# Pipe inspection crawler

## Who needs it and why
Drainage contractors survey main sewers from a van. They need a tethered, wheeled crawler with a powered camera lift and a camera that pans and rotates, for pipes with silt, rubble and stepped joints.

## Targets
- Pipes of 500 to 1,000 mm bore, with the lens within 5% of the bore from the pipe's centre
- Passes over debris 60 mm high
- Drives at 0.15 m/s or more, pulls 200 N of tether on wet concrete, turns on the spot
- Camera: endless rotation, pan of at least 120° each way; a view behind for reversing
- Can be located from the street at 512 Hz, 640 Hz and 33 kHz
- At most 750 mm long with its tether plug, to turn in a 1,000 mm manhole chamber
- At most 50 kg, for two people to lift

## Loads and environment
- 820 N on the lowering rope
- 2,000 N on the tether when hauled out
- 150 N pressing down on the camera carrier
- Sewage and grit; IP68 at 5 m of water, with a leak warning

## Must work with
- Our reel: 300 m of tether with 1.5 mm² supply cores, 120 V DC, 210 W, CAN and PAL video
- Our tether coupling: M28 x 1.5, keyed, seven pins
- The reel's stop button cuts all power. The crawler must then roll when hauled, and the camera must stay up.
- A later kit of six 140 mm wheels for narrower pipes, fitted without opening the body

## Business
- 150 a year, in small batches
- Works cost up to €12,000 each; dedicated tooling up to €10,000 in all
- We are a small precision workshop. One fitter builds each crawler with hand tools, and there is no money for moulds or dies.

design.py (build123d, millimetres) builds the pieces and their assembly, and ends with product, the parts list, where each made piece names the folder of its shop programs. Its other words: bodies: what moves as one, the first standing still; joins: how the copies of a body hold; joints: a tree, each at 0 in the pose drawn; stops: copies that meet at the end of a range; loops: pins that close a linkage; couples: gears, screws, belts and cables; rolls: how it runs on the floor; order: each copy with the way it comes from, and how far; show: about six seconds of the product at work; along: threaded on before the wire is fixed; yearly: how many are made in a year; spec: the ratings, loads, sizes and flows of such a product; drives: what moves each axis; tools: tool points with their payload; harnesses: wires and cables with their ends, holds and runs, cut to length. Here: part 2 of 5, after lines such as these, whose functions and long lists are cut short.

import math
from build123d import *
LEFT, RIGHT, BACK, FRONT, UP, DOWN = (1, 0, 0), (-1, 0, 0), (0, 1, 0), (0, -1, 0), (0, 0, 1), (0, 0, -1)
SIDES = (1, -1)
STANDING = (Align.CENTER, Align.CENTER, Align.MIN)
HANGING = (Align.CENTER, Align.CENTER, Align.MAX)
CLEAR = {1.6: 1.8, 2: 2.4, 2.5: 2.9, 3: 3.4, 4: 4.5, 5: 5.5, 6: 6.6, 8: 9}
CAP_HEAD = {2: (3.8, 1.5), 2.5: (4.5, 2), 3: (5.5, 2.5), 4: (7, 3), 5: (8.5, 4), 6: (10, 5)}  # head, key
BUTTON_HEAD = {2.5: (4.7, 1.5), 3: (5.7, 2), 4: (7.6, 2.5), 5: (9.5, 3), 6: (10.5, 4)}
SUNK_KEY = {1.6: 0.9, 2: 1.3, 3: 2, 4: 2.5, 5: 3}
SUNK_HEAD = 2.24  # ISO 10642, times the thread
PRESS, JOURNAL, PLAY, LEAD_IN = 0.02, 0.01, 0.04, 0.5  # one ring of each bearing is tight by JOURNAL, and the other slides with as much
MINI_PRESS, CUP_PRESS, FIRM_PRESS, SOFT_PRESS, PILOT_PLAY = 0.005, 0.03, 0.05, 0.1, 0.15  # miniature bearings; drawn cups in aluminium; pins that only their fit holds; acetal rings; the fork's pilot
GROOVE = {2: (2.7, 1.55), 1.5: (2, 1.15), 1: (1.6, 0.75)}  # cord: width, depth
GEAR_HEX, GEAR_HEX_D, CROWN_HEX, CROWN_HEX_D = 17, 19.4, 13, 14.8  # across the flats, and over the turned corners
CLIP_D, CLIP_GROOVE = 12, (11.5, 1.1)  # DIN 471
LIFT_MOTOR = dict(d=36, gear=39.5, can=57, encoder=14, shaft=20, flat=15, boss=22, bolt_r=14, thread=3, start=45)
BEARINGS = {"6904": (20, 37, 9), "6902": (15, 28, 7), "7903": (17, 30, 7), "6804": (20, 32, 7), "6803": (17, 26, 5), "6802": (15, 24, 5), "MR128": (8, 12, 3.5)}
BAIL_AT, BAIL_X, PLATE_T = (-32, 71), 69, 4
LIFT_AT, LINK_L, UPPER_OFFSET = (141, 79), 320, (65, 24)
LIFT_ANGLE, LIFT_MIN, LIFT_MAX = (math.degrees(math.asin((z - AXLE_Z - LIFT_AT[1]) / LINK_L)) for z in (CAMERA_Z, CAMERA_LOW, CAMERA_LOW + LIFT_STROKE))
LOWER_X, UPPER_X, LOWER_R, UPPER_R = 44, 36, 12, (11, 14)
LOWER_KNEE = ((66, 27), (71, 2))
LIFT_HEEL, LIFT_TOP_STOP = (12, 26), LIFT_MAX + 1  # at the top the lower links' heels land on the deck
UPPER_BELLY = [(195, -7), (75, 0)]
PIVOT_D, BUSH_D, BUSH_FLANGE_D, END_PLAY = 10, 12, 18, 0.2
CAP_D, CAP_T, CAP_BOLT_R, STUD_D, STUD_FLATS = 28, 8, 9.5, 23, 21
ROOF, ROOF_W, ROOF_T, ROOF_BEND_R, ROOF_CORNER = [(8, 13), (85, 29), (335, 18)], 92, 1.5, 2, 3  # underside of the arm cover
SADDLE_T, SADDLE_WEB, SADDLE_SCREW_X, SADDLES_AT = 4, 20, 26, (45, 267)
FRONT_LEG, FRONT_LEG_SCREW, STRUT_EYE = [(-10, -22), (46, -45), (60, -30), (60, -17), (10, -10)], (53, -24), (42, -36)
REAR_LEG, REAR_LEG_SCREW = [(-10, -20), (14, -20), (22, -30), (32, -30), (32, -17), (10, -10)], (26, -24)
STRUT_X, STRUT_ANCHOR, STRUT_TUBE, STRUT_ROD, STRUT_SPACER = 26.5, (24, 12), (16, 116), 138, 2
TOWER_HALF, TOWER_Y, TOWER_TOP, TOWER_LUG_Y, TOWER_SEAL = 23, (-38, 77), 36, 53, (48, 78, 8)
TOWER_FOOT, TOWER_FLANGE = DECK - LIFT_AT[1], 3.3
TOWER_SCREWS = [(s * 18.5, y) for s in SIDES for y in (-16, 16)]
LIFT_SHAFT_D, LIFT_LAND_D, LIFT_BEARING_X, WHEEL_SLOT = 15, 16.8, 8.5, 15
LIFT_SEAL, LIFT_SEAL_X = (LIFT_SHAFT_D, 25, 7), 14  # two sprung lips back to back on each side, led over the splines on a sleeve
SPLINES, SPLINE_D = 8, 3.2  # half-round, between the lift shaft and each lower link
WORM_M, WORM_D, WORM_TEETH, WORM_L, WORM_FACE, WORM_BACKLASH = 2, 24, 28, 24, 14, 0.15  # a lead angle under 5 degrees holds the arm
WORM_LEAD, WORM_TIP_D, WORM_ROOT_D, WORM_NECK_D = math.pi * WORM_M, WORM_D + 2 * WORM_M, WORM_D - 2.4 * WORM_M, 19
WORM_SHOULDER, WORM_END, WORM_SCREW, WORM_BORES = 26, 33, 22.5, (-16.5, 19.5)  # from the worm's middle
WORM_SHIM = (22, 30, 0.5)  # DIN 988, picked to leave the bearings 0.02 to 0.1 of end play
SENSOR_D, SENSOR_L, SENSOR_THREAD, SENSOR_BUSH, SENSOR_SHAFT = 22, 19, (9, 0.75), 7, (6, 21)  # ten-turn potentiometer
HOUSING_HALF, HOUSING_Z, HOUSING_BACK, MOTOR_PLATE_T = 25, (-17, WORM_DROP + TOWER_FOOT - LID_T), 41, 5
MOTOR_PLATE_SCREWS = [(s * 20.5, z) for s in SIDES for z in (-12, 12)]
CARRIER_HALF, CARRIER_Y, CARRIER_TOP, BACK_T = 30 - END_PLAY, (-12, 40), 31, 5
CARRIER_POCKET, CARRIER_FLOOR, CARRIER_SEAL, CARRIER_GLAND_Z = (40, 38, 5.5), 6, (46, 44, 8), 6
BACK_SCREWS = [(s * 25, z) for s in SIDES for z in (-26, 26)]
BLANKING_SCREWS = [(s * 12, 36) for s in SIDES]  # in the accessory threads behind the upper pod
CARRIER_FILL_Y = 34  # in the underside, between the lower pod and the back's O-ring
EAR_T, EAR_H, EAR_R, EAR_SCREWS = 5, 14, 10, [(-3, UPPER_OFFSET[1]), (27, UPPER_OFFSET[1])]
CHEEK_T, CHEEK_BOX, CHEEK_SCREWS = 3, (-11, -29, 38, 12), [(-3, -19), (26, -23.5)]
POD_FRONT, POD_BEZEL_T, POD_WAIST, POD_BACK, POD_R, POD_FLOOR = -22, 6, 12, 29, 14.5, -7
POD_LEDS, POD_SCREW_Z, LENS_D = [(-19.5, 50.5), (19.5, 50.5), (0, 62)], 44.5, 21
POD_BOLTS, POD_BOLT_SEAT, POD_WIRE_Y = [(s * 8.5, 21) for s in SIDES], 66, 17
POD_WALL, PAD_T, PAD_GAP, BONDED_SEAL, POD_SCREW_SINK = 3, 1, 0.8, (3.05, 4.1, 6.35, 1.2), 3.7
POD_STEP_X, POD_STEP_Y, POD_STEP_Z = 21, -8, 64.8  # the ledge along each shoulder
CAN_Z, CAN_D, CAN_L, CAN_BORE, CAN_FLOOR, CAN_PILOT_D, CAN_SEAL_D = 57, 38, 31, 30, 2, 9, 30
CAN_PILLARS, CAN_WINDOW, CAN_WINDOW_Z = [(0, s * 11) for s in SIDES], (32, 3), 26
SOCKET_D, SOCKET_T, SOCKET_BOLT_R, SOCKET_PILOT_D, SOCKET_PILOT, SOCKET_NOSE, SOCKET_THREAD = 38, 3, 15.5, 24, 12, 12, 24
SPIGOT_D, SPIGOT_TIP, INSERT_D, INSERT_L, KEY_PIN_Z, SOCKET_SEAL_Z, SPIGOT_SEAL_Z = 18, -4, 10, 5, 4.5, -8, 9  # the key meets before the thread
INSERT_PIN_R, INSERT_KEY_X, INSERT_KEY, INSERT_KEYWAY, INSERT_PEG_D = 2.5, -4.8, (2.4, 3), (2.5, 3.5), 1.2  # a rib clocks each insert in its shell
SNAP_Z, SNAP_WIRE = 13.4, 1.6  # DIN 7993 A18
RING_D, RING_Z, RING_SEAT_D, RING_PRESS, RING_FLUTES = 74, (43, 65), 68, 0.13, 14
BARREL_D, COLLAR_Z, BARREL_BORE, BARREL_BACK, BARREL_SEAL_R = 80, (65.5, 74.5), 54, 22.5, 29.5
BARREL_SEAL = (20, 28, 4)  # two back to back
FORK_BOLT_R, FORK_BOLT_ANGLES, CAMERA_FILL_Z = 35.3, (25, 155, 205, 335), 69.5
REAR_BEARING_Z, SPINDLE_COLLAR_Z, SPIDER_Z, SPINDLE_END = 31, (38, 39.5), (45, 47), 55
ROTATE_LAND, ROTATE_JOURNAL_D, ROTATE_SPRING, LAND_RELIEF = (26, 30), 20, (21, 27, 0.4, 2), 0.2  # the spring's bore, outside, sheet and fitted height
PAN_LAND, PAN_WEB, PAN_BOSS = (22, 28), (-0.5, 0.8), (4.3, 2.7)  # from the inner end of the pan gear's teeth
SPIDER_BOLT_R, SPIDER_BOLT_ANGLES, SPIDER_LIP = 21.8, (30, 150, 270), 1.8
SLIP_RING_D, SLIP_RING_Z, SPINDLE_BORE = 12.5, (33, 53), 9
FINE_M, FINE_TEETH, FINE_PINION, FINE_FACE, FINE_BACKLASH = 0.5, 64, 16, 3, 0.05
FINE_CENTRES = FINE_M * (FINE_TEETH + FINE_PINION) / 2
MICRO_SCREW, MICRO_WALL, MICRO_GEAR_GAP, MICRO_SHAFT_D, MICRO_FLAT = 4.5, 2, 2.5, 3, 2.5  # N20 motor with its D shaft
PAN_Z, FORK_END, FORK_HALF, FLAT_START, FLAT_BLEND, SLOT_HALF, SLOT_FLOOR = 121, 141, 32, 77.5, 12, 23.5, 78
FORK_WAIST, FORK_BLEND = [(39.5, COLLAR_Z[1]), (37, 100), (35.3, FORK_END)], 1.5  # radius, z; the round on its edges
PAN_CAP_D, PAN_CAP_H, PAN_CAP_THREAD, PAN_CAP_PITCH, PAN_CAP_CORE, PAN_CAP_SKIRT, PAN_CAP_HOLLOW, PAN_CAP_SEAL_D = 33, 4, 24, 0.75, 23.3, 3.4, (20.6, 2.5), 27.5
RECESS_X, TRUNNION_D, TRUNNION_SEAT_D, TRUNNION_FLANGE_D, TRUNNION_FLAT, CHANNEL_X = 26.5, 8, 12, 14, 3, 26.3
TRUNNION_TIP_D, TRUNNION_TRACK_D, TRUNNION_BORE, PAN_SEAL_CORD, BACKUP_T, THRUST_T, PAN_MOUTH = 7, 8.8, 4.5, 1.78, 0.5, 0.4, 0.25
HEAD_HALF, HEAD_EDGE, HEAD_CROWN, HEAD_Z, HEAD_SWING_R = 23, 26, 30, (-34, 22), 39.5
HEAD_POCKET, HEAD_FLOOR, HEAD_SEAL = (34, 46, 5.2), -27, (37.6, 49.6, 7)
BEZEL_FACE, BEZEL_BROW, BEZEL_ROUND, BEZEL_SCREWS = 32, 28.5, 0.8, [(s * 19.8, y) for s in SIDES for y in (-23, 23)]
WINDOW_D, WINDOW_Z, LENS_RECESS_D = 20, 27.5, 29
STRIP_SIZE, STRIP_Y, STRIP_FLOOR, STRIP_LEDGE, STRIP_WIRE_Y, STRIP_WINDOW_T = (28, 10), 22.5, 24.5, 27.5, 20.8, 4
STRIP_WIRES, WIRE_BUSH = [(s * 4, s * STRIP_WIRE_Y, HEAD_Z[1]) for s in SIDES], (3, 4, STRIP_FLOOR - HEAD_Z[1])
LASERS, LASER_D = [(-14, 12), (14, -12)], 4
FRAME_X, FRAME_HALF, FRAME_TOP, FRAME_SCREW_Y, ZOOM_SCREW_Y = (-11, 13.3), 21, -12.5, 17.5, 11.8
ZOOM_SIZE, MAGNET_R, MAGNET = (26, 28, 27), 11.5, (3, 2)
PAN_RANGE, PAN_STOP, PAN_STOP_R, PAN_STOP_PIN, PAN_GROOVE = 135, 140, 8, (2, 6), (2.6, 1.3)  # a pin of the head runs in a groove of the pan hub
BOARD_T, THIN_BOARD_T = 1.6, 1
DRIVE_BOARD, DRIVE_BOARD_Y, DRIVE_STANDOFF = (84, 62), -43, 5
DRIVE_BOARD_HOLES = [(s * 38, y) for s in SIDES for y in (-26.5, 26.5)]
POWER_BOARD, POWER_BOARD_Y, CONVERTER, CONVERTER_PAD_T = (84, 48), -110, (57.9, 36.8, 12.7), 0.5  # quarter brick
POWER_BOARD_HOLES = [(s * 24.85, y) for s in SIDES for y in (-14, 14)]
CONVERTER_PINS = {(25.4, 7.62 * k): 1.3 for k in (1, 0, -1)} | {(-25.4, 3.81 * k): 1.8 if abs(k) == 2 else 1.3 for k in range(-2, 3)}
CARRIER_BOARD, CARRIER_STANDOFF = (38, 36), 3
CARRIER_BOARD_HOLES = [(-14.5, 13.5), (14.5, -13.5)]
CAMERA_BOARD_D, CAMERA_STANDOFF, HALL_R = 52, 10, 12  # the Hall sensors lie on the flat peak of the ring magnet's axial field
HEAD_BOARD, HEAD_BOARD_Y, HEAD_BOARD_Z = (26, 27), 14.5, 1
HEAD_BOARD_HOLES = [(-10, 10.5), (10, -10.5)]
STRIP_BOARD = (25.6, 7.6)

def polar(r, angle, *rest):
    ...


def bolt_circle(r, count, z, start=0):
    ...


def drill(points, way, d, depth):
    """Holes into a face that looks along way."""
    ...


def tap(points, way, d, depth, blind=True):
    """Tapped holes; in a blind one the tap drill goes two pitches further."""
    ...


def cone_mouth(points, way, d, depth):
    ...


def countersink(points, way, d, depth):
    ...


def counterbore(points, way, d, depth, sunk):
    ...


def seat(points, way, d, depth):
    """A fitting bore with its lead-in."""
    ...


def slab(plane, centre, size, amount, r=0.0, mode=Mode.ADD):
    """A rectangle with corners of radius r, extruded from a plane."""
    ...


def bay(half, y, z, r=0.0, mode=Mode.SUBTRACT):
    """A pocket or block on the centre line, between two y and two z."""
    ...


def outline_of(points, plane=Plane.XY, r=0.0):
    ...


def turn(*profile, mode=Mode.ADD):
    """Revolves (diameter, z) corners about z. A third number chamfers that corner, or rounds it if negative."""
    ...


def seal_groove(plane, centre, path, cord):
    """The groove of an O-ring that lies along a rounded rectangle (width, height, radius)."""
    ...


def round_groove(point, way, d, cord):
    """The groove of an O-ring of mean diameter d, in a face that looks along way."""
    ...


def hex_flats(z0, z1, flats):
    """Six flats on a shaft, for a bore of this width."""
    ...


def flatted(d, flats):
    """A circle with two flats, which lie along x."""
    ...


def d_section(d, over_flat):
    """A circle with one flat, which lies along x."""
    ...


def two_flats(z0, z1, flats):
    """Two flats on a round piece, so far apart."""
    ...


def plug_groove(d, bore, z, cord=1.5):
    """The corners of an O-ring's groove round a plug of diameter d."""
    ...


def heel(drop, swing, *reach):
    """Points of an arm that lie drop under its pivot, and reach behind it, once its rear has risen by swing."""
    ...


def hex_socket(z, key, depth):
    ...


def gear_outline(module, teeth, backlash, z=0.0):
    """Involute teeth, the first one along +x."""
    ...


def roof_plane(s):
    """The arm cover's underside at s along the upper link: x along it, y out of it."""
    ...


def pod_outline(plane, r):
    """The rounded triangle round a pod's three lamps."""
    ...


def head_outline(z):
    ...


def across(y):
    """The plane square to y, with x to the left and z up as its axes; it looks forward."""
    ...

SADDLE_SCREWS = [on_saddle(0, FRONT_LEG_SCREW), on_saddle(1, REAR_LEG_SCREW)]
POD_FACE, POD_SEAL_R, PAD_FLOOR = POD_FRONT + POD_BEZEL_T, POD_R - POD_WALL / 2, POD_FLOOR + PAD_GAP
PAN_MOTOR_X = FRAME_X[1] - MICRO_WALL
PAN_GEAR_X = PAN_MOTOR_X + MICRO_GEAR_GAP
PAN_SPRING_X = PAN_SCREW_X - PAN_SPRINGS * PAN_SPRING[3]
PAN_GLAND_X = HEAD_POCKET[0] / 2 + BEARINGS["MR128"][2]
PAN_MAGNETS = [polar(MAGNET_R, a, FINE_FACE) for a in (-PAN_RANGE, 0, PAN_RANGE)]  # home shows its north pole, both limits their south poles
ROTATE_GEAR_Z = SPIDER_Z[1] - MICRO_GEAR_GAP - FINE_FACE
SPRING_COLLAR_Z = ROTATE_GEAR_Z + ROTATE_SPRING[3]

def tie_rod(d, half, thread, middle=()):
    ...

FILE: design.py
# ---------------------------------------------------------------- elevator


def make_tower():
    """Housing of the worm wheel and bearer of both rear pivots; its origin is on the lift shaft."""
    lug = UPPER_X - 1 - END_PLAY
    with BuildPart() as tower:
        plan = [(TOWER_HALF, TOWER_Y[0]), (TOWER_HALF, TOWER_LUG_Y), (lug, TOWER_LUG_Y), (lug, TOWER_Y[1])]
        plan += [(-x, y) for x, y in reversed(plan)]
        with BuildSketch(Plane.XY.offset(TOWER_FOOT)) as outline:
            Polygon(*plan, align=None)
            corners = outline.vertices()
            fillet([v for v in corners if abs(v.X) < lug - 1], 6.5)
            fillet([v for v in outline.vertices() if abs(v.X) > lug - 1], 2)
        extrude(amount=TOWER_TOP - TOWER_FOOT)
        chamfer(tower.edges().group_by(Axis.Z)[-1], 1.5)
        bay(lug, (TOWER_Y[0] - 5, TOWER_Y[1]), (TOWER_FOOT, TOWER_FOOT + TOWER_FLANGE), 2, Mode.ADD)
        bay(WHEEL_SLOT / 2, (-35, 35), (TOWER_FOOT, 32.5), 6.2)
        seal_groove(Plane.XY.offset(TOWER_FOOT).reverse(), (0, 0), TOWER_SEAL, 2)
        tap([(x, y, TOWER_FOOT) for x, y in TOWER_SCREWS], DOWN, 4, 11.5)
        drill([(TOWER_HALF, 0, 0)], LEFT, 22, 2 * TOWER_HALF)
        for s in SIDES:
            seat([(s * TOWER_HALF, 0, 0)], (s, 0, 0), LIFT_SEAL[1], TOWER_HALF - LIFT_SEAL_X)
            drill([(s * TOWER_HALF, 0, 0)], (s, 0, 0), BEARINGS["6802"][1] - JOURNAL, TOWER_HALF - LIFT_BEARING_X)
            seat([(s * lug, *UPPER_OFFSET)], (s, 0, 0), BUSH_D - PRESS, 11)
        tap([(TOWER_HALF, *STRUT_ANCHOR)], LEFT, 5, 9.2)
    return tower.part


def make_worm_housing():
    with BuildPart() as housing:
        bay(HOUSING_HALF, (-WORM_END, HOUSING_BACK), HOUSING_Z, mode=Mode.ADD)
        seat([(0, -WORM_END, 0)], FRONT, BEARINGS["7903"][1] + JOURNAL, 2 * WORM_END + WORM_SHIM[2])
        drill([(0, HOUSING_BACK, 0)], BACK, SENSOR_THREAD[0], HOUSING_BACK - WORM_END)
        bay(WHEEL_SLOT / 2, (-25.5, 25.5), (6, HOUSING_Z[1]), 3.5)
        drill([(x, y, HOUSING_Z[1]) for x, y in TOWER_SCREWS], UP, CLEAR[4], HOUSING_Z[1] - HOUSING_Z[0])
        tap([(x, -WORM_END, z) for x, z in MOTOR_PLATE_SCREWS], FRONT, 4, 9)
    return housing.part


def make_motor_plate():
    """z runs from the motor's face to the worm housing."""
    with BuildPart() as plate:
        slab(Plane.XY, (0, 0), (2 * HOUSING_HALF, -2 * HOUSING_Z[0]), MOTOR_PLATE_T, 3)
        drill([(0, 0, MOTOR_PLATE_T)], UP, LIFT_MOTOR["boss"] + PLAY, MOTOR_PLATE_T)
        countersink(bolt_circle(LIFT_MOTOR["bolt_r"], 4, MOTOR_PLATE_T, 45), UP, 3, MOTOR_PLATE_T)
        drill([(x, y, MOTOR_PLATE_T) for x, y in MOTOR_PLATE_SCREWS], UP, CLEAR[4], MOTOR_PLATE_T)
    return plate.part


def worm_blank():
    journal = BEARINGS["7903"][0] + JOURNAL
    half = [(WORM_TIP_D, WORM_L / 2), (WORM_NECK_D, WORM_L / 2, -1), (WORM_NECK_D, WORM_SHOULDER), (journal, WORM_SHOULDER), (journal, WORM_END, LEAD_IN), (0, WORM_END)]
    with BuildPart() as blank:
        turn(*[(d, -z, *rest) for d, z, *rest in reversed(half)], *half)
        seat([(0, 0, -WORM_END)], DOWN, 8 + PRESS, WORM_END + WORM_BORES[0])
        seat([(0, 0, WORM_END)], UP, SENSOR_SHAFT[0] + PRESS, WORM_END - WORM_BORES[1])
    return blank.part


def make_worm():
    """Single start, right-handed; a gap faces +x at its middle."""
    slope, root, top = math.tan(math.radians(20)), (WORM_ROOT_D - WORM_D) / 2, 1.2 * WORM_M
    gap = outline_of([(WORM_D / 2 + h, s * (WORM_LEAD / 4 + h * slope)) for h, s in ((root, -1), (top, -1), (top, 1), (root, 1))], Plane.XZ)
    one_turn = sweep(gap, Edge.make_helix(WORM_LEAD, WORM_LEAD, WORM_D / 2), is_frenet=True)
    blank = worm_blank()
    with BuildPart() as worm:
        add(blank)
        for k in range(-3, 3):
            add(Pos(0, 0, k * WORM_LEAD) * one_turn, mode=Mode.SUBTRACT)
        tap([(WORM_NECK_D / 2, 0, s * WORM_SCREW) for s in SIDES], LEFT, 4, WORM_NECK_D / 2, blind=False)
    return worm.part


def make_lift_shaft():
    end, journal, land = LOWER_X + PLATE_T - 2 * END_PLAY, LIFT_SHAFT_D - JOURNAL, LIFT_BEARING_X - END_PLAY / 2
    half = [(GEAR_HEX_D, WHEEL_SLOT / 2, LEAD_IN), (LIFT_LAND_D, WHEEL_SLOT / 2), (LIFT_LAND_D, land), (journal, land), (journal, end, LEAD_IN), (0, end)]
    with BuildPart() as shaft:
        turn(*[(d, -z, *rest) for d, z, *rest in reversed(half)], *half)
        hex_flats(-WHEEL_SLOT / 2, WHEEL_SLOT / 2, GEAR_HEX)
        for s in SIDES:
            tap([(0, 0, s * end)], (0, 0, s), 5, 10)
            drill(bolt_circle(LIFT_SHAFT_D / 2, SPLINES, s * end), (0, 0, s), SPLINE_D, end - LOWER_X)  # the link is clamped against their floors
    return shaft.part


def spline_eye():
    with BuildSketch() as eye:
        Circle((LIFT_SHAFT_D + 2 * PLAY) / 2)
        with PolarLocations(LIFT_SHAFT_D / 2, SPLINES, LIFT_ANGLE):
            Circle((SPLINE_D - PLAY) / 2, mode=Mode.SUBTRACT)
    return eye.sketch


def make_lower_link():
    top, under = LOWER_KNEE
    sole = [(LINK_L + x, y) for x, y in heel(-TOWER_FOOT, -LIFT_TOP_STOP, *LIFT_HEEL)]
    with BuildPart() as link:
        with BuildSketch():
            with BuildLine():
                nose = ThreePointArc(polar(LOWER_R, 103), (-LOWER_R, 0), polar(LOWER_R, 281))
                FilletPolyline((LINK_L, -LOWER_R), (LINK_L + 7, -LOWER_R), *sole, (LINK_L, LOWER_R), radius=3)
                FilletPolyline(nose @ 1, under, (LINK_L, -LOWER_R), radius=20)
                FilletPolyline((LINK_L, LOWER_R), top, nose @ 0, radius=20)
            make_face()
            Circle((BUSH_D - PRESS) / 2, mode=Mode.SUBTRACT)
        extrude(amount=PLATE_T)
        extrude(Pos(LINK_L, 0) * spline_eye(), amount=PLATE_T, mode=Mode.SUBTRACT)
    return link.part


def make_upper_link():
    front, rear = UPPER_R
    ridge, eave = (ROOF[1][0], ROOF[1][1] - 0.4), (LINK_L - 20, roof_plane(LINK_L - 20).origin.Y - 0.4)
    with BuildPart() as link:
        with BuildSketch():
            with BuildLine():
                nose = ThreePointArc(polar(front, 102), (-front, 0), polar(front, 278))
                tail = ThreePointArc((LINK_L, -rear), (LINK_L + rear, 0), Vector(LINK_L, 0) + polar(rear, 76))
                Polyline(nose @ 1, *reversed(UPPER_BELLY), tail @ 0)
                Polyline(tail @ 1, eave, ridge, nose @ 0)
            make_face()
        extrude(amount=PLATE_T)
        drill([(0, 0, PLATE_T)], UP, CLEAR[5], PLATE_T)
        drill([(x, y, PLATE_T) for x, y in SADDLE_SCREWS], UP, CLEAR[4], PLATE_T)
        with Locations((LINK_L, 0)):
            drill([(0, 0, PLATE_T)], UP, PIVOT_D, PLATE_T)
            tap(bolt_circle(CAP_BOLT_R, 3, PLATE_T), UP, 3, PLATE_T, blind=False)
    return link.part


def make_arm_cover():
    with BuildPart() as cover:
        with BuildSketch() as section:
            with BuildLine():
                underside = FilletPolyline(*ROOF, radius=ROOF_BEND_R)
                offset(underside, ROOF_T, side=Side.LEFT)
            make_face()
        extrude(amount=ROOF_W / 2, both=True)
        fillet([e for e in cover.edges() if abs(e.length - ROOF_T) < 0.01], ROOF_CORNER)
        for s in SADDLES_AT:
            with Locations(roof_plane(s)):
                drill([(0, ROOF_T, side * SADDLE_SCREW_X) for side in SIDES], BACK, CLEAR[4], ROOF_T)
    return cover.part


def saddle(leg, screw, eye=None):
    """A channel between the upper links, under the cover: x along the arm, y out of its web, z across."""
    half, bend = SADDLE_WEB / 2, 2 * SADDLE_T
    with BuildPart() as channel:
        with BuildSketch(Plane.YZ):
            with Locations((-50, 0)):
                RectangleRounded(100, 2 * UPPER_X, bend)
                RectangleRounded(100 - 2 * SADDLE_T, 2 * (UPPER_X - SADDLE_T), SADDLE_T, mode=Mode.SUBTRACT)
        extrude(amount=70, both=True)
        extrude(outline_of([(half, 1), (-half, 1), *leg]), amount=UPPER_X + 1, both=True, mode=Mode.INTERSECT)
        tap([(0, 0, s * SADDLE_SCREW_X) for s in SIDES], BACK, 4, SADDLE_T, blind=False)
        tap([(*screw, UPPER_X)], UP, 4, 2 * UPPER_X, blind=False)
        if eye:
            drill([(*eye, UPPER_X)], UP, CLEAR[4], 2 * UPPER_X)
    return channel.part


def make_front_saddle():
    return saddle(FRONT_LEG, FRONT_LEG_SCREW, STRUT_EYE)


def make_rear_saddle():
    return saddle(REAR_LEG, REAR_LEG_SCREW)


def make_pivot_rod():
    # its screws have no washers, so that the lower links pass their heads
    return tie_rod(PIVOT_D - PLAY, UPPER_X, 5)


def make_strut_rod():
    shoulder = STRUT_X - 3.2
    return tie_rod(6, UPPER_X - SADDLE_T, 4, [(6, -shoulder), (10, -shoulder, LEAD_IN), (10, shoulder, LEAD_IN), (6, shoulder)])


def make_pivot_cap():
    with BuildPart() as cap:
        turn((0, -14), (PIVOT_D - PLAY, -14, LEAD_IN), (PIVOT_D - PLAY, 0), (CAP_D, 0), (CAP_D, CAP_T, 1), (0, CAP_T))
        counterbore(bolt_circle(CAP_BOLT_R, 3, CAP_T), UP, 3, CAP_T, 1.7)
    return cap.part


def make_pivot_stud():
    hub = LOWER_X - 1 - END_PLAY - CARRIER_HALF - CHEEK_T
    end = hub + 1 + PLATE_T + 3 * END_PLAY
    with BuildPart() as stud:
        turn((0, -12), (8, -12, 0.8), (8, -2.5), (6.2, -2.5), (6.2, 0), (STUD_D, 0), (STUD_D, hub, LEAD_IN), (PIVOT_D - PLAY, hub), (PIVOT_D - PLAY, end, 0.3), (0, end))
        tap([(0, 0, end)], UP, 5, 9)
        with Locations(*[(s * (STUD_FLATS / 2 + 2), 0) for s in SIDES]):  # spanner flats
            Box(4, STUD_D, hub, align=STANDING, mode=Mode.SUBTRACT)
    return stud.part


def make_pivot_washer():
    with BuildPart() as washer:
        turn((CLEAR[5], 0), (17, 0), (17, 3, 1), (CLEAR[5], 3))
    return washer.part


# ---------------------------------------------------------------- carrier and lamp pods


def make_carrier():
    front, back = CARRIER_Y
    with BuildPart() as carrier:
        bay(CARRIER_HALF, CARRIER_Y, (-CARRIER_TOP, CARRIER_TOP), mode=Mode.ADD)
        fillet(carrier.edges().filter_by(Axis.Y), 1.5)
        chamfer(carrier.edges().group_by(Axis.Y)[0], 1)
        slab(across(back), (0, 0), CARRIER_POCKET[:2], back - CARRIER_FLOOR, CARRIER_POCKET[2], Mode.SUBTRACT)
        seal_groove(across(back).reverse(), (0, 0), CARRIER_SEAL, 1.5)
        tap([(x, back, z) for x, z in BACK_SCREWS], BACK, 3, 6.5)
        tap([(-x, CARRIER_FLOOR, z) for x, z in CARRIER_BOARD_HOLES], BACK, 2.5, 6.5)
        tap([(x, y, CARRIER_TOP) for x, y in BLANKING_SCREWS], UP, 3, 6)
        tap([(0, CARRIER_FILL_Y, -CARRIER_TOP)], DOWN, 5, CARRIER_TOP - CARRIER_POCKET[1] / 2, blind=False)  # fill valve
        seat([(0, front, 0)], FRONT, SOCKET_PILOT_D, CARRIER_FLOOR - front)
        tap([(x, front, z) for x, z, _ in bolt_circle(SOCKET_BOLT_R, 6, 0, 30)], FRONT, 2.5, 6)
        for s in SIDES:
            tap([(s * CARRIER_HALF, 0, 0)], (s, 0, 0), 8, 11)
            tap([(s * CARRIER_HALF, y, z) for y, z in EAR_SCREWS + CHEEK_SCREWS], (s, 0, 0), 4, 8.5)
            tap([(x, y, s * CARRIER_TOP) for x, y in POD_BOLTS], (0, 0, s), 3, 7)
            drill([(0, POD_WIRE_Y, s * CARRIER_TOP)], (0, 0, s), 7, CARRIER_TOP - CARRIER_POCKET[1] / 2)
            drill([(0, POD_WIRE_Y, s * CARRIER_TOP)], (0, 0, s), 11, GROOVE[1.5][1])
    return carrier.part


def make_carrier_back():
    """z runs forward from its outer face."""
    with BuildPart() as plate:
        slab(Plane.XY, (0, 0), (2 * CARRIER_HALF, 2 * CARRIER_TOP), BACK_T, 1.5)
        countersink([(x, z, 0) for x, z in BACK_SCREWS], DOWN, 3, BACK_T)
        drill([(0, CARRIER_GLAND_Z, 0)], DOWN, 12, BACK_T)  # M12 x 1.5 gland
    return plate.part


def make_carrier_ear():
    y, z = UPPER_OFFSET
    with BuildPart() as ear:
        with BuildSketch():
            with Locations(((CHEEK_BOX[0] + y) / 2, z)):
                RectangleRounded(y - CHEEK_BOX[0], EAR_H, 2)
            with Locations(UPPER_OFFSET):
                Circle(EAR_R)
                Circle((BUSH_D - PRESS) / 2, mode=Mode.SUBTRACT)
            with Locations(*EAR_SCREWS):
                Circle(CLEAR[4] / 2, mode=Mode.SUBTRACT)
        extrude(amount=EAR_T)
    return ear.part


def make_carrier_cheek():
    y0, z0, y1, z1 = CHEEK_BOX
    with BuildPart() as cheek:
        slab(Plane.XY, ((y0 + y1) / 2, (z0 + z1) / 2), (y1 - y0, z1 - z0), CHEEK_T, 2)
        drill([(0, 0, CHEEK_T)], UP, CLEAR[8], CHEEK_T)
        drill([(y, z, CHEEK_T) for y, z in CHEEK_SCREWS], UP, CLEAR[4], CHEEK_T)
    return cheek.part


def pod_body(with_camera):
    wide, foot = POD_LEDS[1][0] + POD_R + 1, POD_LEDS[1][1] - POD_R
    with BuildPart() as pod:
        extrude(pod_outline(across(POD_BACK), POD_R), amount=POD_BACK - POD_FACE)
        with BuildSketch():  # the shoulders round off toward the rear
            with BuildLine():
                Polyline((wide, POD_WAIST), (wide, POD_FRONT), (-wide, POD_FRONT), (-wide, POD_WAIST))
                RadiusArc((-wide, POD_WAIST), (-CAN_D / 2, POD_BACK), 30)
                Line((-CAN_D / 2, POD_BACK), (CAN_D / 2, POD_BACK))
                RadiusArc((CAN_D / 2, POD_BACK), (wide, POD_WAIST), 30)
            make_face()
        extrude(amount=100, dir=UP, mode=Mode.INTERSECT)
        bay(14, (0, POD_BACK), (CARRIER_TOP, foot), 4, Mode.ADD)
        extrude(pod_outline(across(PAD_FLOOR), POD_R - POD_WALL), amount=PAD_FLOOR - POD_FACE, mode=Mode.SUBTRACT)
        outer, inner = (pod_outline(across(POD_FACE), POD_SEAL_R + s * GROOVE[1][0] / 2) for s in SIDES)
        extrude(outer - inner, amount=GROOVE[1][1], dir=BACK, mode=Mode.SUBTRACT)
        tap([(0, PAD_FLOOR, POD_SCREW_Z)], FRONT, 3, 9)
        drill([(0, POD_FLOOR, CAN_Z)], FRONT, CAN_PILOT_D, (POD_BACK if with_camera else POD_WIRE_Y + 4) - POD_FLOOR)
        drill([(0, POD_WIRE_Y, CARRIER_TOP)], DOWN, 7, CAN_Z - CARRIER_TOP)
        counterbore([(x, y, 80) for x, y in POD_BOLTS], UP, 3, 80 - CARRIER_TOP, 80 - POD_BOLT_SEAT)
        for s in SIDES:
            slab(Plane.XY.offset(POD_STEP_Z), (s * (POD_STEP_X + 10), POD_STEP_Y + 25), (20, 50), 10, 3.2, Mode.SUBTRACT)
        if with_camera:
            round_groove((0, POD_BACK, CAN_Z), BACK, CAN_SEAL_D, 1.5)
            tap([(x, POD_BACK, CAN_Z + z) for x, z in CAN_PILLARS], BACK, 2.5, 5)
    return pod.part


def make_lamp_pod():
    return pod_body(False)


def make_camera_pod():
    return pod_body(True)


def make_pod_bezel():
    """z runs forward from the pod's face."""
    with BuildPart() as bezel:
        extrude(pod_outline(Plane.XY, POD_R), amount=POD_BEZEL_T)
        chamfer(bezel.edges().group_by(Axis.Z)[-1], 1.5)
        drill([(x, z, 0) for x, z in POD_LEDS], DOWN, LENS_D - 1, POD_BEZEL_T)
        drill([(x, z, 0) for x, z in POD_LEDS], DOWN, LENS_D + 0.1, POD_BEZEL_T - 1)
        drill([(0, POD_SCREW_Z, POD_BEZEL_T)], UP, 3.2, POD_BEZEL_T)
        drill([(0, POD_SCREW_Z, POD_BEZEL_T)], UP, 6.5, POD_SCREW_SINK)  # takes the screw's bonded seal
    return bezel.part


def make_lamp_pad():
    """Presses the lamp board against its lenses, insulates it, and leads its heat into the pod."""
    with BuildPart() as pad:
        extrude(pod_outline(Plane.XY, POD_R - POD_WALL - 0.5), amount=PAD_T)
        drill([(0, POD_SCREW_Z, PAD_T)], UP, 4, PAD_T)
        drill([(0, CAN_Z, PAD_T)], UP, 9, PAD_T)
    return pad.part


def make_rear_camera_can():
    """Its rim stands over the glass, and guards it."""
    pilot, window = CAN_PILOT_D - 0.1, CAN_WINDOW[0] + 0.1
    with BuildPart() as can:
        turn((6, -3), (pilot, -3, LEAD_IN), (pilot, 0), (CAN_D, 0, LEAD_IN), (CAN_D, CAN_L, 1), (window, CAN_L), (window, CAN_WINDOW_Z), (CAN_BORE, CAN_WINDOW_Z),
             (CAN_BORE, CAN_FLOOR), (6, CAN_FLOOR))
        drill([(x, y, 0) for x, y in CAN_PILLARS], DOWN, CLEAR[2.5], CAN_FLOOR)
    return can.part


# ---------------------------------------------------------------- camera


def make_camera_socket():
    pilot, relief = SOCKET_PILOT_D - PLAY, SOCKET_THREAD - 1.5
    with BuildPart() as socket:
        turn((INSERT_D, -SOCKET_PILOT), (pilot, -SOCKET_PILOT, 0.8), *plug_groove(pilot, SOCKET_PILOT_D, SOCKET_SEAL_Z), (pilot, 0), (SOCKET_D, 0), (SOCKET_D, SOCKET_T, LEAD_IN),
             (relief, SOCKET_T), (relief, 6), (SOCKET_THREAD, 6), (SOCKET_THREAD, SOCKET_NOSE, 0.6), (SPIGOT_D, SOCKET_NOSE, LEAD_IN), (SPIGOT_D, SPIGOT_TIP), (INSERT_D, SPIGOT_TIP))
        drill(bolt_circle(SOCKET_BOLT_R, 6, SOCKET_T, 30), UP, CLEAR[2.5], SOCKET_T)
        drill([(SOCKET_THREAD / 2, 0, KEY_PIN_Z)], LEFT, 2 - PRESS, 4)  # key pin
        drill([(INSERT_KEY_X, 0, -SOCKET_PILOT)], DOWN, *INSERT_KEYWAY)  # for the insert's rib
    return socket.part


def make_spindle():
    """Both inner rings slide on; its collar lies between them, and is the rotate gear's friction face."""
    spigot, notch, low, high = SPIGOT_D - PLAY, SPIGOT_D - SNAP_WIRE, SNAP_Z - SNAP_WIRE / 2, SNAP_Z + SNAP_WIRE / 2
    rear, front = (BEARINGS[name][0] - JOURNAL for name in ("6804", "6803"))
    (back, face), journal = SPINDLE_COLLAR_Z, ROTATE_JOURNAL_D - PLAY
    with BuildPart() as spindle:
        turn((INSERT_D, SPIGOT_TIP), (spigot, SPIGOT_TIP, LEAD_IN), *plug_groove(spigot, SPIGOT_D, SPIGOT_SEAL_Z), (spigot, low), (notch, low), (notch, high), (spigot, high),
             (spigot, BARREL_BACK - 2.5), (rear, BARREL_BACK), (rear, back), (23, back), (ROTATE_LAND[1], back + LEAD_IN), (ROTATE_LAND[1], face), (journal, face),
             (journal, SPRING_COLLAR_Z, 0.3), (front, SPRING_COLLAR_Z), (front, SPINDLE_END, LEAD_IN), (SLIP_RING_D + PLAY, SPINDLE_END),
             (SLIP_RING_D + PLAY, SLIP_RING_Z[0]), (SPINDLE_BORE, SLIP_RING_Z[0]), (SPINDLE_BORE, SPIGOT_TIP + INSERT_L), (INSERT_D, SPIGOT_TIP + INSERT_L))
        drill([(INSERT_KEY_X, 0, SPIGOT_TIP)], DOWN, *INSERT_KEYWAY)  # for the insert's rib
        with BuildSketch(Plane.YZ.offset(SPIGOT_D / 2 - 2)):  # slot for the key pin
            SlotCenterPoint((0, SPIGOT_TIP), (0, KEY_PIN_Z + LEAD_IN), 2 + PLAY)
        extrude(amount=SPIGOT_D, mode=Mode.SUBTRACT)
    return spindle.part


def make_lock_cone():
    """The coupling nut: its lip draws the spindle's snap ring toward the socket."""
    lip, joint, neck, relief = SNAP_Z + SNAP_WIRE / 2, RING_Z[0], SOCKET_THREAD + 4, SOCKET_THREAD + 0.4
    with BuildPart() as cone:
        turn((SOCKET_THREAD, 6), (neck, 6, LEAD_IN), (neck, 18), (71, 39.5), (71, joint), (RING_SEAT_D + RING_PRESS, joint), (RING_SEAT_D + RING_PRESS, joint + 6, LEAD_IN),
             (64, joint + 6), (64, 38.5), (25, 19), (SPIGOT_D + 0.1, 19), (SPIGOT_D + 0.1, lip), (relief, lip), (relief, lip - 2), (SOCKET_THREAD, lip - 2))
    return cone.part

def make_lock_ring():
    back, front = RING_Z
    with BuildPart() as ring:
        turn((RING_SEAT_D, back, LEAD_IN), (RING_D, back, LEAD_IN), (RING_D, front, LEAD_IN), (63, front), (63, back + 7), (RING_SEAT_D, back + 7))
        drill(bolt_circle(RING_D / 2 + 2.7, RING_FLUTES, front), UP, 6.4, front - back)  # grip flutes
    return ring.part


def make_barrel():
    (back, front), bore = COLLAR_Z, BEARINGS["6804"][1] - JOURNAL
    with BuildPart() as barrel:
        turn((BARREL_SEAL[1], BARREL_BACK, 0.3), (30.5, BARREL_BACK), (33, 25), (62, 39.5), (62, back), (BARREL_D, back, LEAD_IN), (BARREL_D, front, LEAD_IN), (BARREL_BORE, front, 0.3),
             (BARREL_BORE, SPIDER_Z[0]), (36, SPIDER_Z[0]), (36, SPINDLE_COLLAR_Z[0]), (bore, SPINDLE_COLLAR_Z[0], 0.3), (bore, REAR_BEARING_Z), (BARREL_SEAL[1], REAR_BEARING_Z))
        round_groove((0, 0, front), UP, 2 * BARREL_SEAL_R, 1.5)
        drill([(0, FINE_CENTRES, SPIDER_Z[0])], UP, 11, 5)  # room for the pinion
        tap([polar(SPIDER_BOLT_R, a, SPIDER_Z[0]) for a in SPIDER_BOLT_ANGLES], UP, 2.5, 5.5)
        counterbore([polar(FORK_BOLT_R, a, back) for a in FORK_BOLT_ANGLES], DOWN, 3, front - back, 3.5)
        tap([(0, -BARREL_D / 2, CAMERA_FILL_Z)], FRONT, 5, 14, blind=False)  # fill valve
    return barrel.part


def make_bearing_plate():
    """Its lip lies in front of the bearing and takes a push on the camera; the barrel's shoulder takes a pull."""
    low, high = SPIDER_Z
    bore, lip = BEARINGS["6803"][1] - JOURNAL, high + BEARINGS["6803"][2]
    with BuildPart() as plate:
        turn((bore, low, 0.3), (BARREL_BORE - PLAY, low, 0.3), (BARREL_BORE - PLAY, high), (29, high), (29, lip + SPIDER_LIP, 0.3), (23.5, lip + SPIDER_LIP), (23.5, lip), (bore, lip))
        drill([polar(SPIDER_BOLT_R, a, high) for a in SPIDER_BOLT_ANGLES], UP, CLEAR[2.5], high - low)
        drill([(0, FINE_CENTRES, low)], DOWN, 4.1, high - low)
        countersink([(s * MICRO_SCREW, FINE_CENTRES, low) for s in SIDES], DOWN, 1.6, high - low)
    return plate.part


def make_rotate_gear():
    """Loose on the spindle: a wave spring in its recess presses its land on the collar."""
    (inner, outer), back, recess = ROTATE_LAND, SPINDLE_COLLAR_Z[1], ROTATE_SPRING[1] + 0.6
    with BuildPart() as gear:
        extrude(gear_outline(FINE_M, FINE_TEETH, FINE_BACKLASH, ROTATE_GEAR_Z), amount=FINE_FACE, dir=UP)
        drill([(0, 0, ROTATE_GEAR_Z + FINE_FACE)], UP, recess, FINE_FACE)
        turn((ROTATE_JOURNAL_D, back + LAND_RELIEF), (inner, back + LAND_RELIEF), (inner, back), (outer, back), (outer, ROTATE_GEAR_Z), (ROTATE_JOURNAL_D, ROTATE_GEAR_Z))
    return gear.part


def make_spring_collar():
    """Pressed against the spindle's shoulder, it sets the wave spring's height and takes a push on the camera."""
    bore, end, flange = BEARINGS["6803"][0] - JOURNAL - PRESS, SPIDER_Z[1] - END_PLAY, ROTATE_GEAR_Z + FINE_FACE
    with BuildPart() as collar:
        turn((bore, SPRING_COLLAR_Z, 0.3), (ROTATE_SPRING[1], SPRING_COLLAR_Z), (ROTATE_SPRING[1], flange), (19.6, flange), (19.6, end), (bore, end))
    return collar.part


def make_pan_gear():
    """A cup that runs on the pan hub; a screw through the trunnion and its disc springs draw the cup's floor against the hub's land."""
    (back, floor), (boss, top) = PAN_WEB, PAN_BOSS
    with BuildPart() as gear:
        extrude(gear_outline(FINE_M, FINE_TEETH, FINE_BACKLASH), amount=FINE_FACE, dir=UP)
        drill([(0, 0, FINE_FACE)], UP, PAN_LAND[1], FINE_FACE - floor)
        turn((0, back), (PAN_LAND[0], back), (PAN_LAND[0] + 2, 0), (boss, 0), (boss, top), (0, top))
        tap([(0, 0, top)], UP, 3, top - back, blind=False)
    return gear.part


def make_pan_hub():
    """Keyed to the fork by the trunnion's flats, so that its magnets and its stop stay true when the gear slips."""
    (wide, deep), land, rim = PAN_GROOVE, PAN_WEB[1], PAN_LAND[1] - PLAY
    reach = PAN_STOP - math.degrees((wide - PAN_STOP_PIN[0]) / 2 / PAN_STOP_R)
    path = Edge.make_three_point_arc(*(polar(PAN_STOP_R, a) for a in (-reach, 0, reach)))
    with BuildPart() as hub:
        turn((0, land + LAND_RELIEF), (PAN_LAND[0], land + LAND_RELIEF), (PAN_LAND[0], land), (rim, land, 0.2), (rim, FINE_FACE), (0, FINE_FACE))
        extrude(flatted(TRUNNION_TIP_D, 2 * TRUNNION_FLAT), amount=FINE_FACE, dir=UP, mode=Mode.SUBTRACT)
        cone_mouth([(0, 0, FINE_FACE)], UP, TRUNNION_TIP_D + 0.2, 0.8)
        drill(PAN_MAGNETS, UP, MAGNET[0] + 0.1, FINE_FACE)
        with BuildSketch(Plane.XY.offset(FINE_FACE)):
            SlotArc(path, wide)
        extrude(amount=deep, dir=DOWN, mode=Mode.SUBTRACT)
    return hub.part


def make_camera_pinion():
    """It slides onto the N20's shaft, whose gearbox bears no pressing; the flat drives it."""
    with BuildPart() as gear:
        extrude(gear_outline(FINE_M, FINE_PINION, FINE_BACKLASH), amount=FINE_FACE, dir=UP)
        extrude(d_section(MICRO_SHAFT_D, MICRO_FLAT), amount=FINE_FACE, dir=UP, mode=Mode.SUBTRACT)
    return gear.part


def fork_blank():
    base, pilot = COLLAR_Z[1], (BARREL_BORE - PILOT_PLAY) / 2
    with BuildPart() as blank:
        with BuildSketch(Plane.XZ):
            with BuildLine():
                ThreePointArc(*FORK_WAIST)
                Polyline(FORK_WAIST[-1], (0, FORK_END), (0, SLOT_FLOOR - 2), (pilot - 1.3, SLOT_FLOOR - 2), (pilot - 1.3, base - 2), (pilot, base - 2), (pilot, base), FORK_WAIST[0])
            make_face()
        revolve(axis=Axis.Z)
    return blank.part


def make_fork():
    blank = fork_blank()
    with BuildPart() as fork:
        add(blank)
        with BuildSketch(Plane.XZ) as plan:  # flats, rounded tips and the slot, as seen from above
            half = [(BARREL_D, 0), (BARREL_D, FLAT_START), (FORK_HALF, FLAT_START), (FORK_HALF, FORK_END), (SLOT_HALF, FORK_END), (SLOT_HALF, SLOT_FLOOR)]
            Polygon(*half, *[(-x, z) for x, z in reversed(half)], align=None)
            for z, r in ((FLAT_START, FLAT_BLEND), (FORK_END, 5)):
                fillet([v for v in plan.vertices() if math.hypot(abs(v.X) - FORK_HALF, v.Y - z) < 0.01], r)
            fillet([v for v in plan.vertices() if abs(v.Y - SLOT_FLOOR) < 0.01], 5.2)
        extrude(amount=BARREL_D, both=True, mode=Mode.INTERSECT)
        fillet([e for e in fork.faces().filter_by(GeomType.TORUS).edges() if abs(e.center().X) < RECESS_X and e.center().Z > SLOT_FLOOR - 0.1], FORK_BLEND)
        for s in SIDES:
            side, way = [(s * FORK_HALF, 0, PAN_Z)], (s, 0, 0)
            round_groove(side[0], way, PAN_CAP_SEAL_D, 1)  # it lies wholly in the flat
            drill(side, way, PAN_CAP_THREAD, FORK_HALF - RECESS_X - 1.15)  # the tap stops 1.5 pitches short
            drill(side, way, PAN_CAP_CORE, FORK_HALF - RECESS_X)
            drill(side, way, TRUNNION_SEAT_D, FORK_HALF - SLOT_HALF)
        tap([polar(FORK_BOLT_R, a, COLLAR_Z[1]) for a in FORK_BOLT_ANGLES], DOWN, 3, 5.5)
        # way of the head's wires
        drill([(1 - CHANNEL_X, 0, SLOT_FLOOR - 6)], DOWN, 6.2, 7)
        drill([(-CHANNEL_X, 0, SLOT_FLOOR)], DOWN, 4, PAN_Z - 10 - SLOT_FLOOR)
        drill([(-RECESS_X, 0, PAN_Z - 9.3)], RIGHT, 4.5, RECESS_X - CHANNEL_X + 2.1)
    return fork.part


def trunnion(pressed, end, *bore_and_tip):
    """Tip and journal pass the seal freely and centre the head in its bearing; then a cone opens the seal. Only the last of the seat is pressed."""
    seat_d, pilot = TRUNNION_SEAT_D + FIRM_PRESS, TRUNNION_SEAT_D - PLAY
    turn((TRUNNION_D - JOURNAL, PAN_GLAND_X), (TRUNNION_TRACK_D, PAN_GLAND_X + 0.8, -0.5), (TRUNNION_TRACK_D, SLOT_HALF), (pilot, SLOT_HALF, 0.3),
         (pilot, RECESS_X - pressed - 0.3), (seat_d, RECESS_X - pressed), (seat_d, RECESS_X), (TRUNNION_FLANGE_D, RECESS_X), (TRUNNION_FLANGE_D, end), *bore_and_tip)


def make_gear_trunnion():
    """It slides in over a guide rod that is screwed into the pan gear, and its tip is in the hub before the press begins. The flange's flats set it square to the fork."""
    tip, start, shoulder = TRUNNION_TIP_D - PRESS, PAN_GEAR_X + PAN_WEB[1] + LAND_RELIEF, PAN_GEAR_X + FINE_FACE
    with BuildPart() as pin:
        trunnion(1.2, PAN_SPRING_X, (TRUNNION_BORE, PAN_SPRING_X), (TRUNNION_BORE, start), (tip, start, 0.2), (tip, shoulder), (TRUNNION_D - JOURNAL, shoulder, 0.1))
        two_flats(start, shoulder, 2 * TRUNNION_FLAT - PRESS)
        two_flats(RECESS_X, PAN_SPRING_X, TRUNNION_FLANGE_D - 1)
    return pin.part


def make_wire_trunnion():
    inner_x, end = HEAD_POCKET[0] / 2, RECESS_X + 1
    with BuildPart() as pin:
        trunnion(2, end, (5.5, end, -2), (5.5, inner_x, -0.8), (TRUNNION_D - JOURNAL, inner_x, 0.3))
    return pin.part


def make_pan_cap():
    """Turned in and out with a rubber pad."""
    (hollow, roof), relief = PAN_CAP_HOLLOW, PAN_CAP_THREAD - 1.1
    with BuildPart() as cap:
        turn((hollow, -PAN_CAP_SKIRT, -0.5), (PAN_CAP_THREAD, -PAN_CAP_SKIRT, 0.3), (PAN_CAP_THREAD, -0.9), (relief, -0.9), (relief, 0), (PAN_CAP_D, 0), (PAN_CAP_D, 1.2),
             (19, PAN_CAP_H), (0, PAN_CAP_H), (0, roof), (hollow, roof))
    return cap.part


def make_head():
    (back, front), bore = HEAD_Z, BEARINGS["MR128"][1] - MINI_PRESS
    with BuildPart() as head:
        extrude(head_outline(back), amount=front - back, dir=UP)
        Cylinder(HEAD_SWING_R, 2 * HEAD_HALF, rotation=(0, 90, 0), mode=Mode.INTERSECT)
        slab(Plane.XY.offset(HEAD_FLOOR), (0, 0), HEAD_POCKET[:2], front - HEAD_FLOOR, HEAD_POCKET[2], Mode.SUBTRACT)
        seal_groove(Plane.XY.offset(front), (0, 0), HEAD_SEAL, 1)
        tap([(x, y, front) for x, y in BEZEL_SCREWS], UP, 2, 6)
        tap([(0, s * FRAME_SCREW_Y, HEAD_FLOOR) for s in SIDES], UP, 2, 4.3)
        for s in SIDES:
            drill([(s * HEAD_HALF, 0, 0)], (s, 0, 0), bore, HEAD_HALF - HEAD_POCKET[0] / 2)
            cone_mouth([(s * HEAD_HALF, 0, 0)], (s, 0, 0), bore + 2 * PAN_MOUTH, 1.5 * PAN_MOUTH)
        drill([(HEAD_HALF, PAN_STOP_R, 0)], LEFT, PAN_STOP_PIN[0] - PRESS, HEAD_HALF - HEAD_POCKET[0] / 2)
    return head.part


def make_head_frame():
    """Carries the zoom block in front and the pan motor behind it."""
    height = FRAME_TOP - HEAD_FLOOR
    with BuildPart() as frame:
        slab(Plane.XY.offset(HEAD_FLOOR), (sum(FRAME_X) / 2, 0), (FRAME_X[1] - FRAME_X[0], 2 * FRAME_HALF), height, 2)
        slab(Plane.XY.offset(HEAD_FLOOR), (PAN_MOTOR_X - 20, 0), (40, 17.6), height - 2.3, 2.6, Mode.SUBTRACT)
        counterbore([(0, s * FRAME_SCREW_Y, FRAME_TOP) for s in SIDES], UP, 2, height, 2)
        counterbore([(s * 7, s * ZOOM_SCREW_Y, HEAD_FLOOR) for s in SIDES], DOWN, 2, height, 10)
        drill([(FRAME_X[1], 0, -FINE_CENTRES)], LEFT, 4.1, MICRO_WALL)
        countersink([(FRAME_X[1], s * MICRO_SCREW, -FINE_CENTRES) for s in SIDES], LEFT, 1.6, MICRO_WALL)
    return frame.part


def make_bezel():
    back = HEAD_Z[1]
    with BuildPart() as bezel:
        extrude(head_outline(back), amount=BEZEL_FACE - back, dir=UP)
        with BuildSketch(Plane.YZ):  # the face falls away above and below the lens
            with BuildLine():
                brow = LENS_RECESS_D / 2 + 1
                Polyline((HEAD_CROWN + 1, BEZEL_BROW), (HEAD_CROWN + 1, 0), (-HEAD_CROWN - 1, 0), (-HEAD_CROWN - 1, BEZEL_BROW))
                Line((-brow, BEZEL_FACE), (brow, BEZEL_FACE))
                for s in SIDES:
                    TangentArc((s * brow, BEZEL_FACE), (s * (HEAD_CROWN + 1), BEZEL_BROW), tangent=(s, 0))
            make_face()
        extrude(amount=HEAD_HALF + 1, both=True, mode=Mode.INTERSECT)
        walls = [f for f in bezel.faces() if abs(f.normal_at().Z) < 0.01]
        fillet([e for f in walls for e in f.edges() if e.bounding_box().min.Z > back + 1], BEZEL_ROUND)
        turn((0, back), (18, back), (18, WINDOW_Z), (WINDOW_D + 0.1, WINDOW_Z), (WINDOW_D + 0.1, WINDOW_Z + 2), (LENS_RECESS_D - 5, WINDOW_Z + 2), (LENS_RECESS_D, BEZEL_FACE),
             (0, BEZEL_FACE), mode=Mode.SUBTRACT)
        for z, less in ((STRIP_LEDGE, 0), (STRIP_FLOOR, 2)):
            with BuildSketch(Plane.XY.offset(z)):
                with Locations(*[(0, s * STRIP_Y) for s in SIDES]):
                    SlotOverall(STRIP_SIZE[0] - less, STRIP_SIZE[1] - less)
            extrude(amount=10, mode=Mode.SUBTRACT)
        drill(STRIP_WIRES, DOWN, *WIRE_BUSH[1:])
        drill([(x, y, BEZEL_FACE) for x, y in LASERS], UP, LASER_D + 0.1, BEZEL_FACE - back)
        counterbore([(x, y, BEZEL_FACE) for x, y in BEZEL_SCREWS], UP, 2, BEZEL_FACE - back, 4.5)
    return bezel.part


def make_led_window():
    with BuildPart() as window:
        with BuildSketch():
            SlotOverall(STRIP_SIZE[0] - 0.2, STRIP_SIZE[1] - 0.2)
        extrude(amount=STRIP_WINDOW_T)
    return window.part


# ---------------------------------------------------------------- circuit boards, bare


def board(size, thickness, holes, d, r):
    with BuildPart() as bare:
        slab(Plane.XY, (0, 0), size, thickness, r)
        drill([(x, y, thickness) for x, y in holes], UP, d, thickness)
    return bare.part


def make_drive_board():
    return board(DRIVE_BOARD, BOARD_T, DRIVE_BOARD_HOLES, 3.2, 3)


def make_power_board():
    with BuildPart() as pcb:
        add(board(POWER_BOARD, BOARD_T, POWER_BOARD_HOLES, 3.2, 3))
        for (x, y), d in CONVERTER_PINS.items():
            drill([(x, y, BOARD_T)], UP, d, BOARD_T)
    return pcb.part


def make_carrier_board():
    """Its back faces the camera, so its x is the camera's -x. It takes the socket insert's peg, which clocks the socket."""
    with BuildPart() as pcb:
        add(board(CARRIER_BOARD, BOARD_T, CARRIER_BOARD_HOLES, 2.7, 5))
        drill([(-INSERT_KEY_X, 0, BOARD_T)], UP, INSERT_PEG_D + 0.1, BOARD_T)
    return pcb.part


def make_head_board():
    return board(HEAD_BOARD, THIN_BOARD_T, HEAD_BOARD_HOLES, 2.2, 2)


def make_camera_board():
    with BuildPart() as bare:
        Cylinder(CAMERA_BOARD_D / 2, THIN_BOARD_T, align=STANDING)
        slab(Plane.XY, (0, FINE_CENTRES + 4), (16, 20), THIN_BOARD_T, 2, Mode.SUBTRACT)  # round the motor
        drill([(0, 0, THIN_BOARD_T)], UP, 8, THIN_BOARD_T)
        drill([polar(SPIDER_BOLT_R, a, THIN_BOARD_T) for a in SPIDER_BOLT_ANGLES], UP, 2.7, THIN_BOARD_T)
    return bare.part


def make_lamp_board():
    with BuildPart() as bare:
        extrude(pod_outline(Plane.XY, POD_R - POD_WALL - 0.2), amount=BOARD_T)
        drill([(0, POD_SCREW_Z, BOARD_T)], UP, 3.4, BOARD_T)
    return bare.part


def make_led_strip_board():
    with BuildPart() as bare:
        with BuildSketch():
            SlotOverall(*STRIP_BOARD)
        extrude(amount=THIN_BOARD_T)
    return bare.part


# ---------------------------------------------------------------- bought parts


def revolved(*profile):
    with BuildPart() as part:
        turn(*profile)
    return part.part


def sleeve(bore, d, length):
    return revolved((bore, 0), (d, 0), (d, length), (bore, length))


def shank(d, length):
    return [(0, -length), (d, -length, 0.1 * d)]


def cap_screw(d, length):  # ISO 4762
    head, key = CAP_HEAD[d]
    with BuildPart() as screw:
        turn(*shank(d, length), (d, 0), (head, 0), (head, d, 0.1 * d), (0, d))
        hex_socket(d, key, 0.55 * d)
    return screw.part


def button_screw(d, length):  # ISO 7380
    (head, key), high = BUTTON_HEAD[d], 0.55 * d
    with BuildPart() as screw:
        turn(*shank(d, length), (d, 0), (0, 0))
        with BuildSketch(Plane.XZ):
            with BuildLine():
                dome = ThreePointArc((head / 2, 0.15 * high), (0.39 * head, 0.66 * high), (0.23 * head, high))
                Polyline(dome @ 1, (0, high), (0, 0), (head / 2, 0), dome @ 0)
            make_face()
        revolve(axis=Axis.Z)
        hex_socket(high, key, 0.6 * high)
    return screw.part


def sunk_screw(d, length):  # ISO 10642
    with BuildPart() as screw:
        turn(*shank(d, length), (d, (1 - SUNK_HEAD) * d / 2), (SUNK_HEAD * d, 0), (0, 0))
        hex_socket(0, SUNK_KEY[d], 0.44 * d)
    return screw.part


def set_screw(d, length):  # ISO 4026
    with BuildPart() as screw:
        turn(*shank(d, length), (d, 0), (0, 0))
        hex_socket(0, d / 2, 0.45 * d)
    return screw.part


def shoulder_screw(thread_d, thread_l, d, length, head, high):
    with BuildPart() as screw:
        turn(*shank(thread_d, thread_l), (thread_d, 0), (d, 0), (d, length), (head, length), (head, length + high, 0.4), (0, length + high))
        hex_socket(length + high, d / 2, 0.7 * high)
    return screw.part


def dowel(d, length):  # ISO 2338
    return revolved((0, 0), (d, 0, 0.1 * d), (d, length, 0.1 * d), (0, length))


def make_circlip():  # DIN 471, 12 x 1
    with BuildPart() as ring:
        with BuildSketch():
            with Locations((0, 0.3)):
                Circle(7.3)
            with Locations((0, -6.8)):
                RectangleRounded(9, 4.5, 1.5)
            Circle(CLIP_GROOVE[0] / 2, mode=Mode.SUBTRACT)
            with Locations((0, -8)):
                Rectangle(2.5, 8, mode=Mode.SUBTRACT)
            with Locations(*[(s * 2.8, -7.2) for s in SIDES]):
                Circle(0.85, mode=Mode.SUBTRACT)
        extrude(amount=1)
    return ring.part


def standoff(d, length, flats, stud):
    with BuildPart() as post:
        with BuildSketch():
            RegularPolygon(flats / 2, 6, major_radius=False)
        extrude(amount=length)
        Cylinder(d / 2, stud, align=HANGING)
        drill([(0, 0, length)], UP, d, min(6, length - 0.8))
    return post.part


def bearing_rings(name):
    """The outer ring is drawn with the balls and shields, which lie under its faces."""
    bore, d, width = BEARINGS[name]
    split, shield = (bore + share * (d - bore) for share in (0.32, 0.7))
    inner = revolved((bore, 0, 0.3), (split, 0), (split, width), (bore, width, 0.3))
    return inner, revolved((split + 0.1, 0.3), (shield, 0.3), (shield, 0), (d, 0, 0.3), (d, width, 0.3), (shield, width), (shield, width - 0.3), (split + 0.1, width - 0.3))


def angular_rings(name):
    """The rings are drawn to the cone of the balls' contact; the outer one's broad face looks along +z."""
    bore, d, width = BEARINGS[name]
    narrow, broad = (bore + share * (d - bore) for share in (0.25, 0.75))
    inner = revolved((bore, 0, 0.3), (broad, 0), (narrow, width - 0.3), (bore + 2, width), (bore, width, 0.3))
    return inner, revolved((broad + 0.05, 0), (d, 0, 0.3), (d, width, 0.3), (narrow + 1, width), (narrow + 0.05, width - 0.3))


def needle_bearing(bore, d, width):
    """A drawn cup; its needles are drawn as the ring that they fill."""
    lip, needles = bore + 0.6, bore + PRESS
    return revolved((lip, 0), (d, 0, -0.4), (d, width, -0.4), (lip, width), (needles, width - 1), (needles, 1))


def sprung_seal(bore, d, width, section, lips):
    """The section's corners and the lips' places are shares of the seal's depth and width; a garter spring lies on each lip."""
    with BuildPart() as seal:
        turn(*[(bore + a * (d - bore), b * width) for a, b in section])
        with Locations(*[(0, 0, b * width) for b in lips]):
            Torus((bore + 0.38 * (d - bore)) / 2, 0.06 * (d - bore))
    return seal.part


def lip_seal(*size):  # its open side looks along +z
    section = [(0.93, 0), (1, 0.1), (1, 1), (0.74, 1), (0.74, 0.3), (0.32, 0.3), (0.34, 0.9), (0.2, 0.95), (0, 0.76), (0, 0.68), (0.18, 0.3), (0.2, 0)]
    return sprung_seal(*size, section, [0.72])


def twin_lip_seal(*size):  # open to both sides
    half = [(1, 0.95), (0.93, 1), (0.74, 1), (0.74, 0.58), (0.32, 0.58), (0.34, 0.95), (0.2, 0.97), (0, 0.86), (0, 0.82), (0.18, 0.62)]
    return sprung_seal(*size, half + [(a, 1 - b) for a, b in reversed(half)], [0.16, 0.84])


def x_ring(d, cord):
    """Four lobes round a mean diameter d."""
    with BuildPart() as ring:
        with BuildSketch(Plane.XZ):
            with Locations((d / 2, 0)):
                Rectangle(0.75 * cord, 0.75 * cord)
                with GridLocations(0.56 * cord, 0.56 * cord, 2, 2):
                    Circle(0.22 * cord)
        revolve(axis=Axis.Z)
    return ring.part


def disc_spring(bore, d, sheet, high):  # DIN 2093, at its fitted height
    return revolved((d, 0), (d, sheet), (bore, high), (bore, high - sheet))


def wave_spring(bore, d, sheet, high, further=0.2):
    """Three waves at their fitted height, and so much further into what they press."""
    rise = (high + further - sheet) / 2
    rims = [Edge.make_spline([polar(size / 2, a, rise - further + rise * math.cos(math.radians(3 * a))) for a in range(0, 360, 10)], periodic=True) for size in (bore, d)]
    with BuildPart() as spring:
        extrude(Face.make_surface_from_curves(*rims), amount=sheet, dir=UP)
    return spring.part


def flanged_bush(length):
    bore = PIVOT_D + PLAY + PRESS  # it closes to E10 as it is pressed in, which leaves room to swell under water
    return revolved((bore, 1 - length), (BUSH_D, 1 - length, 0.4), (BUSH_D, 0), (BUSH_FLANGE_D, 0), (BUSH_FLANGE_D, 1), (bore, 1))


def o_ring(bore, cord):
    with BuildPart() as ring:
        Torus((bore + cord) / 2, cord / 2)
    return ring.part
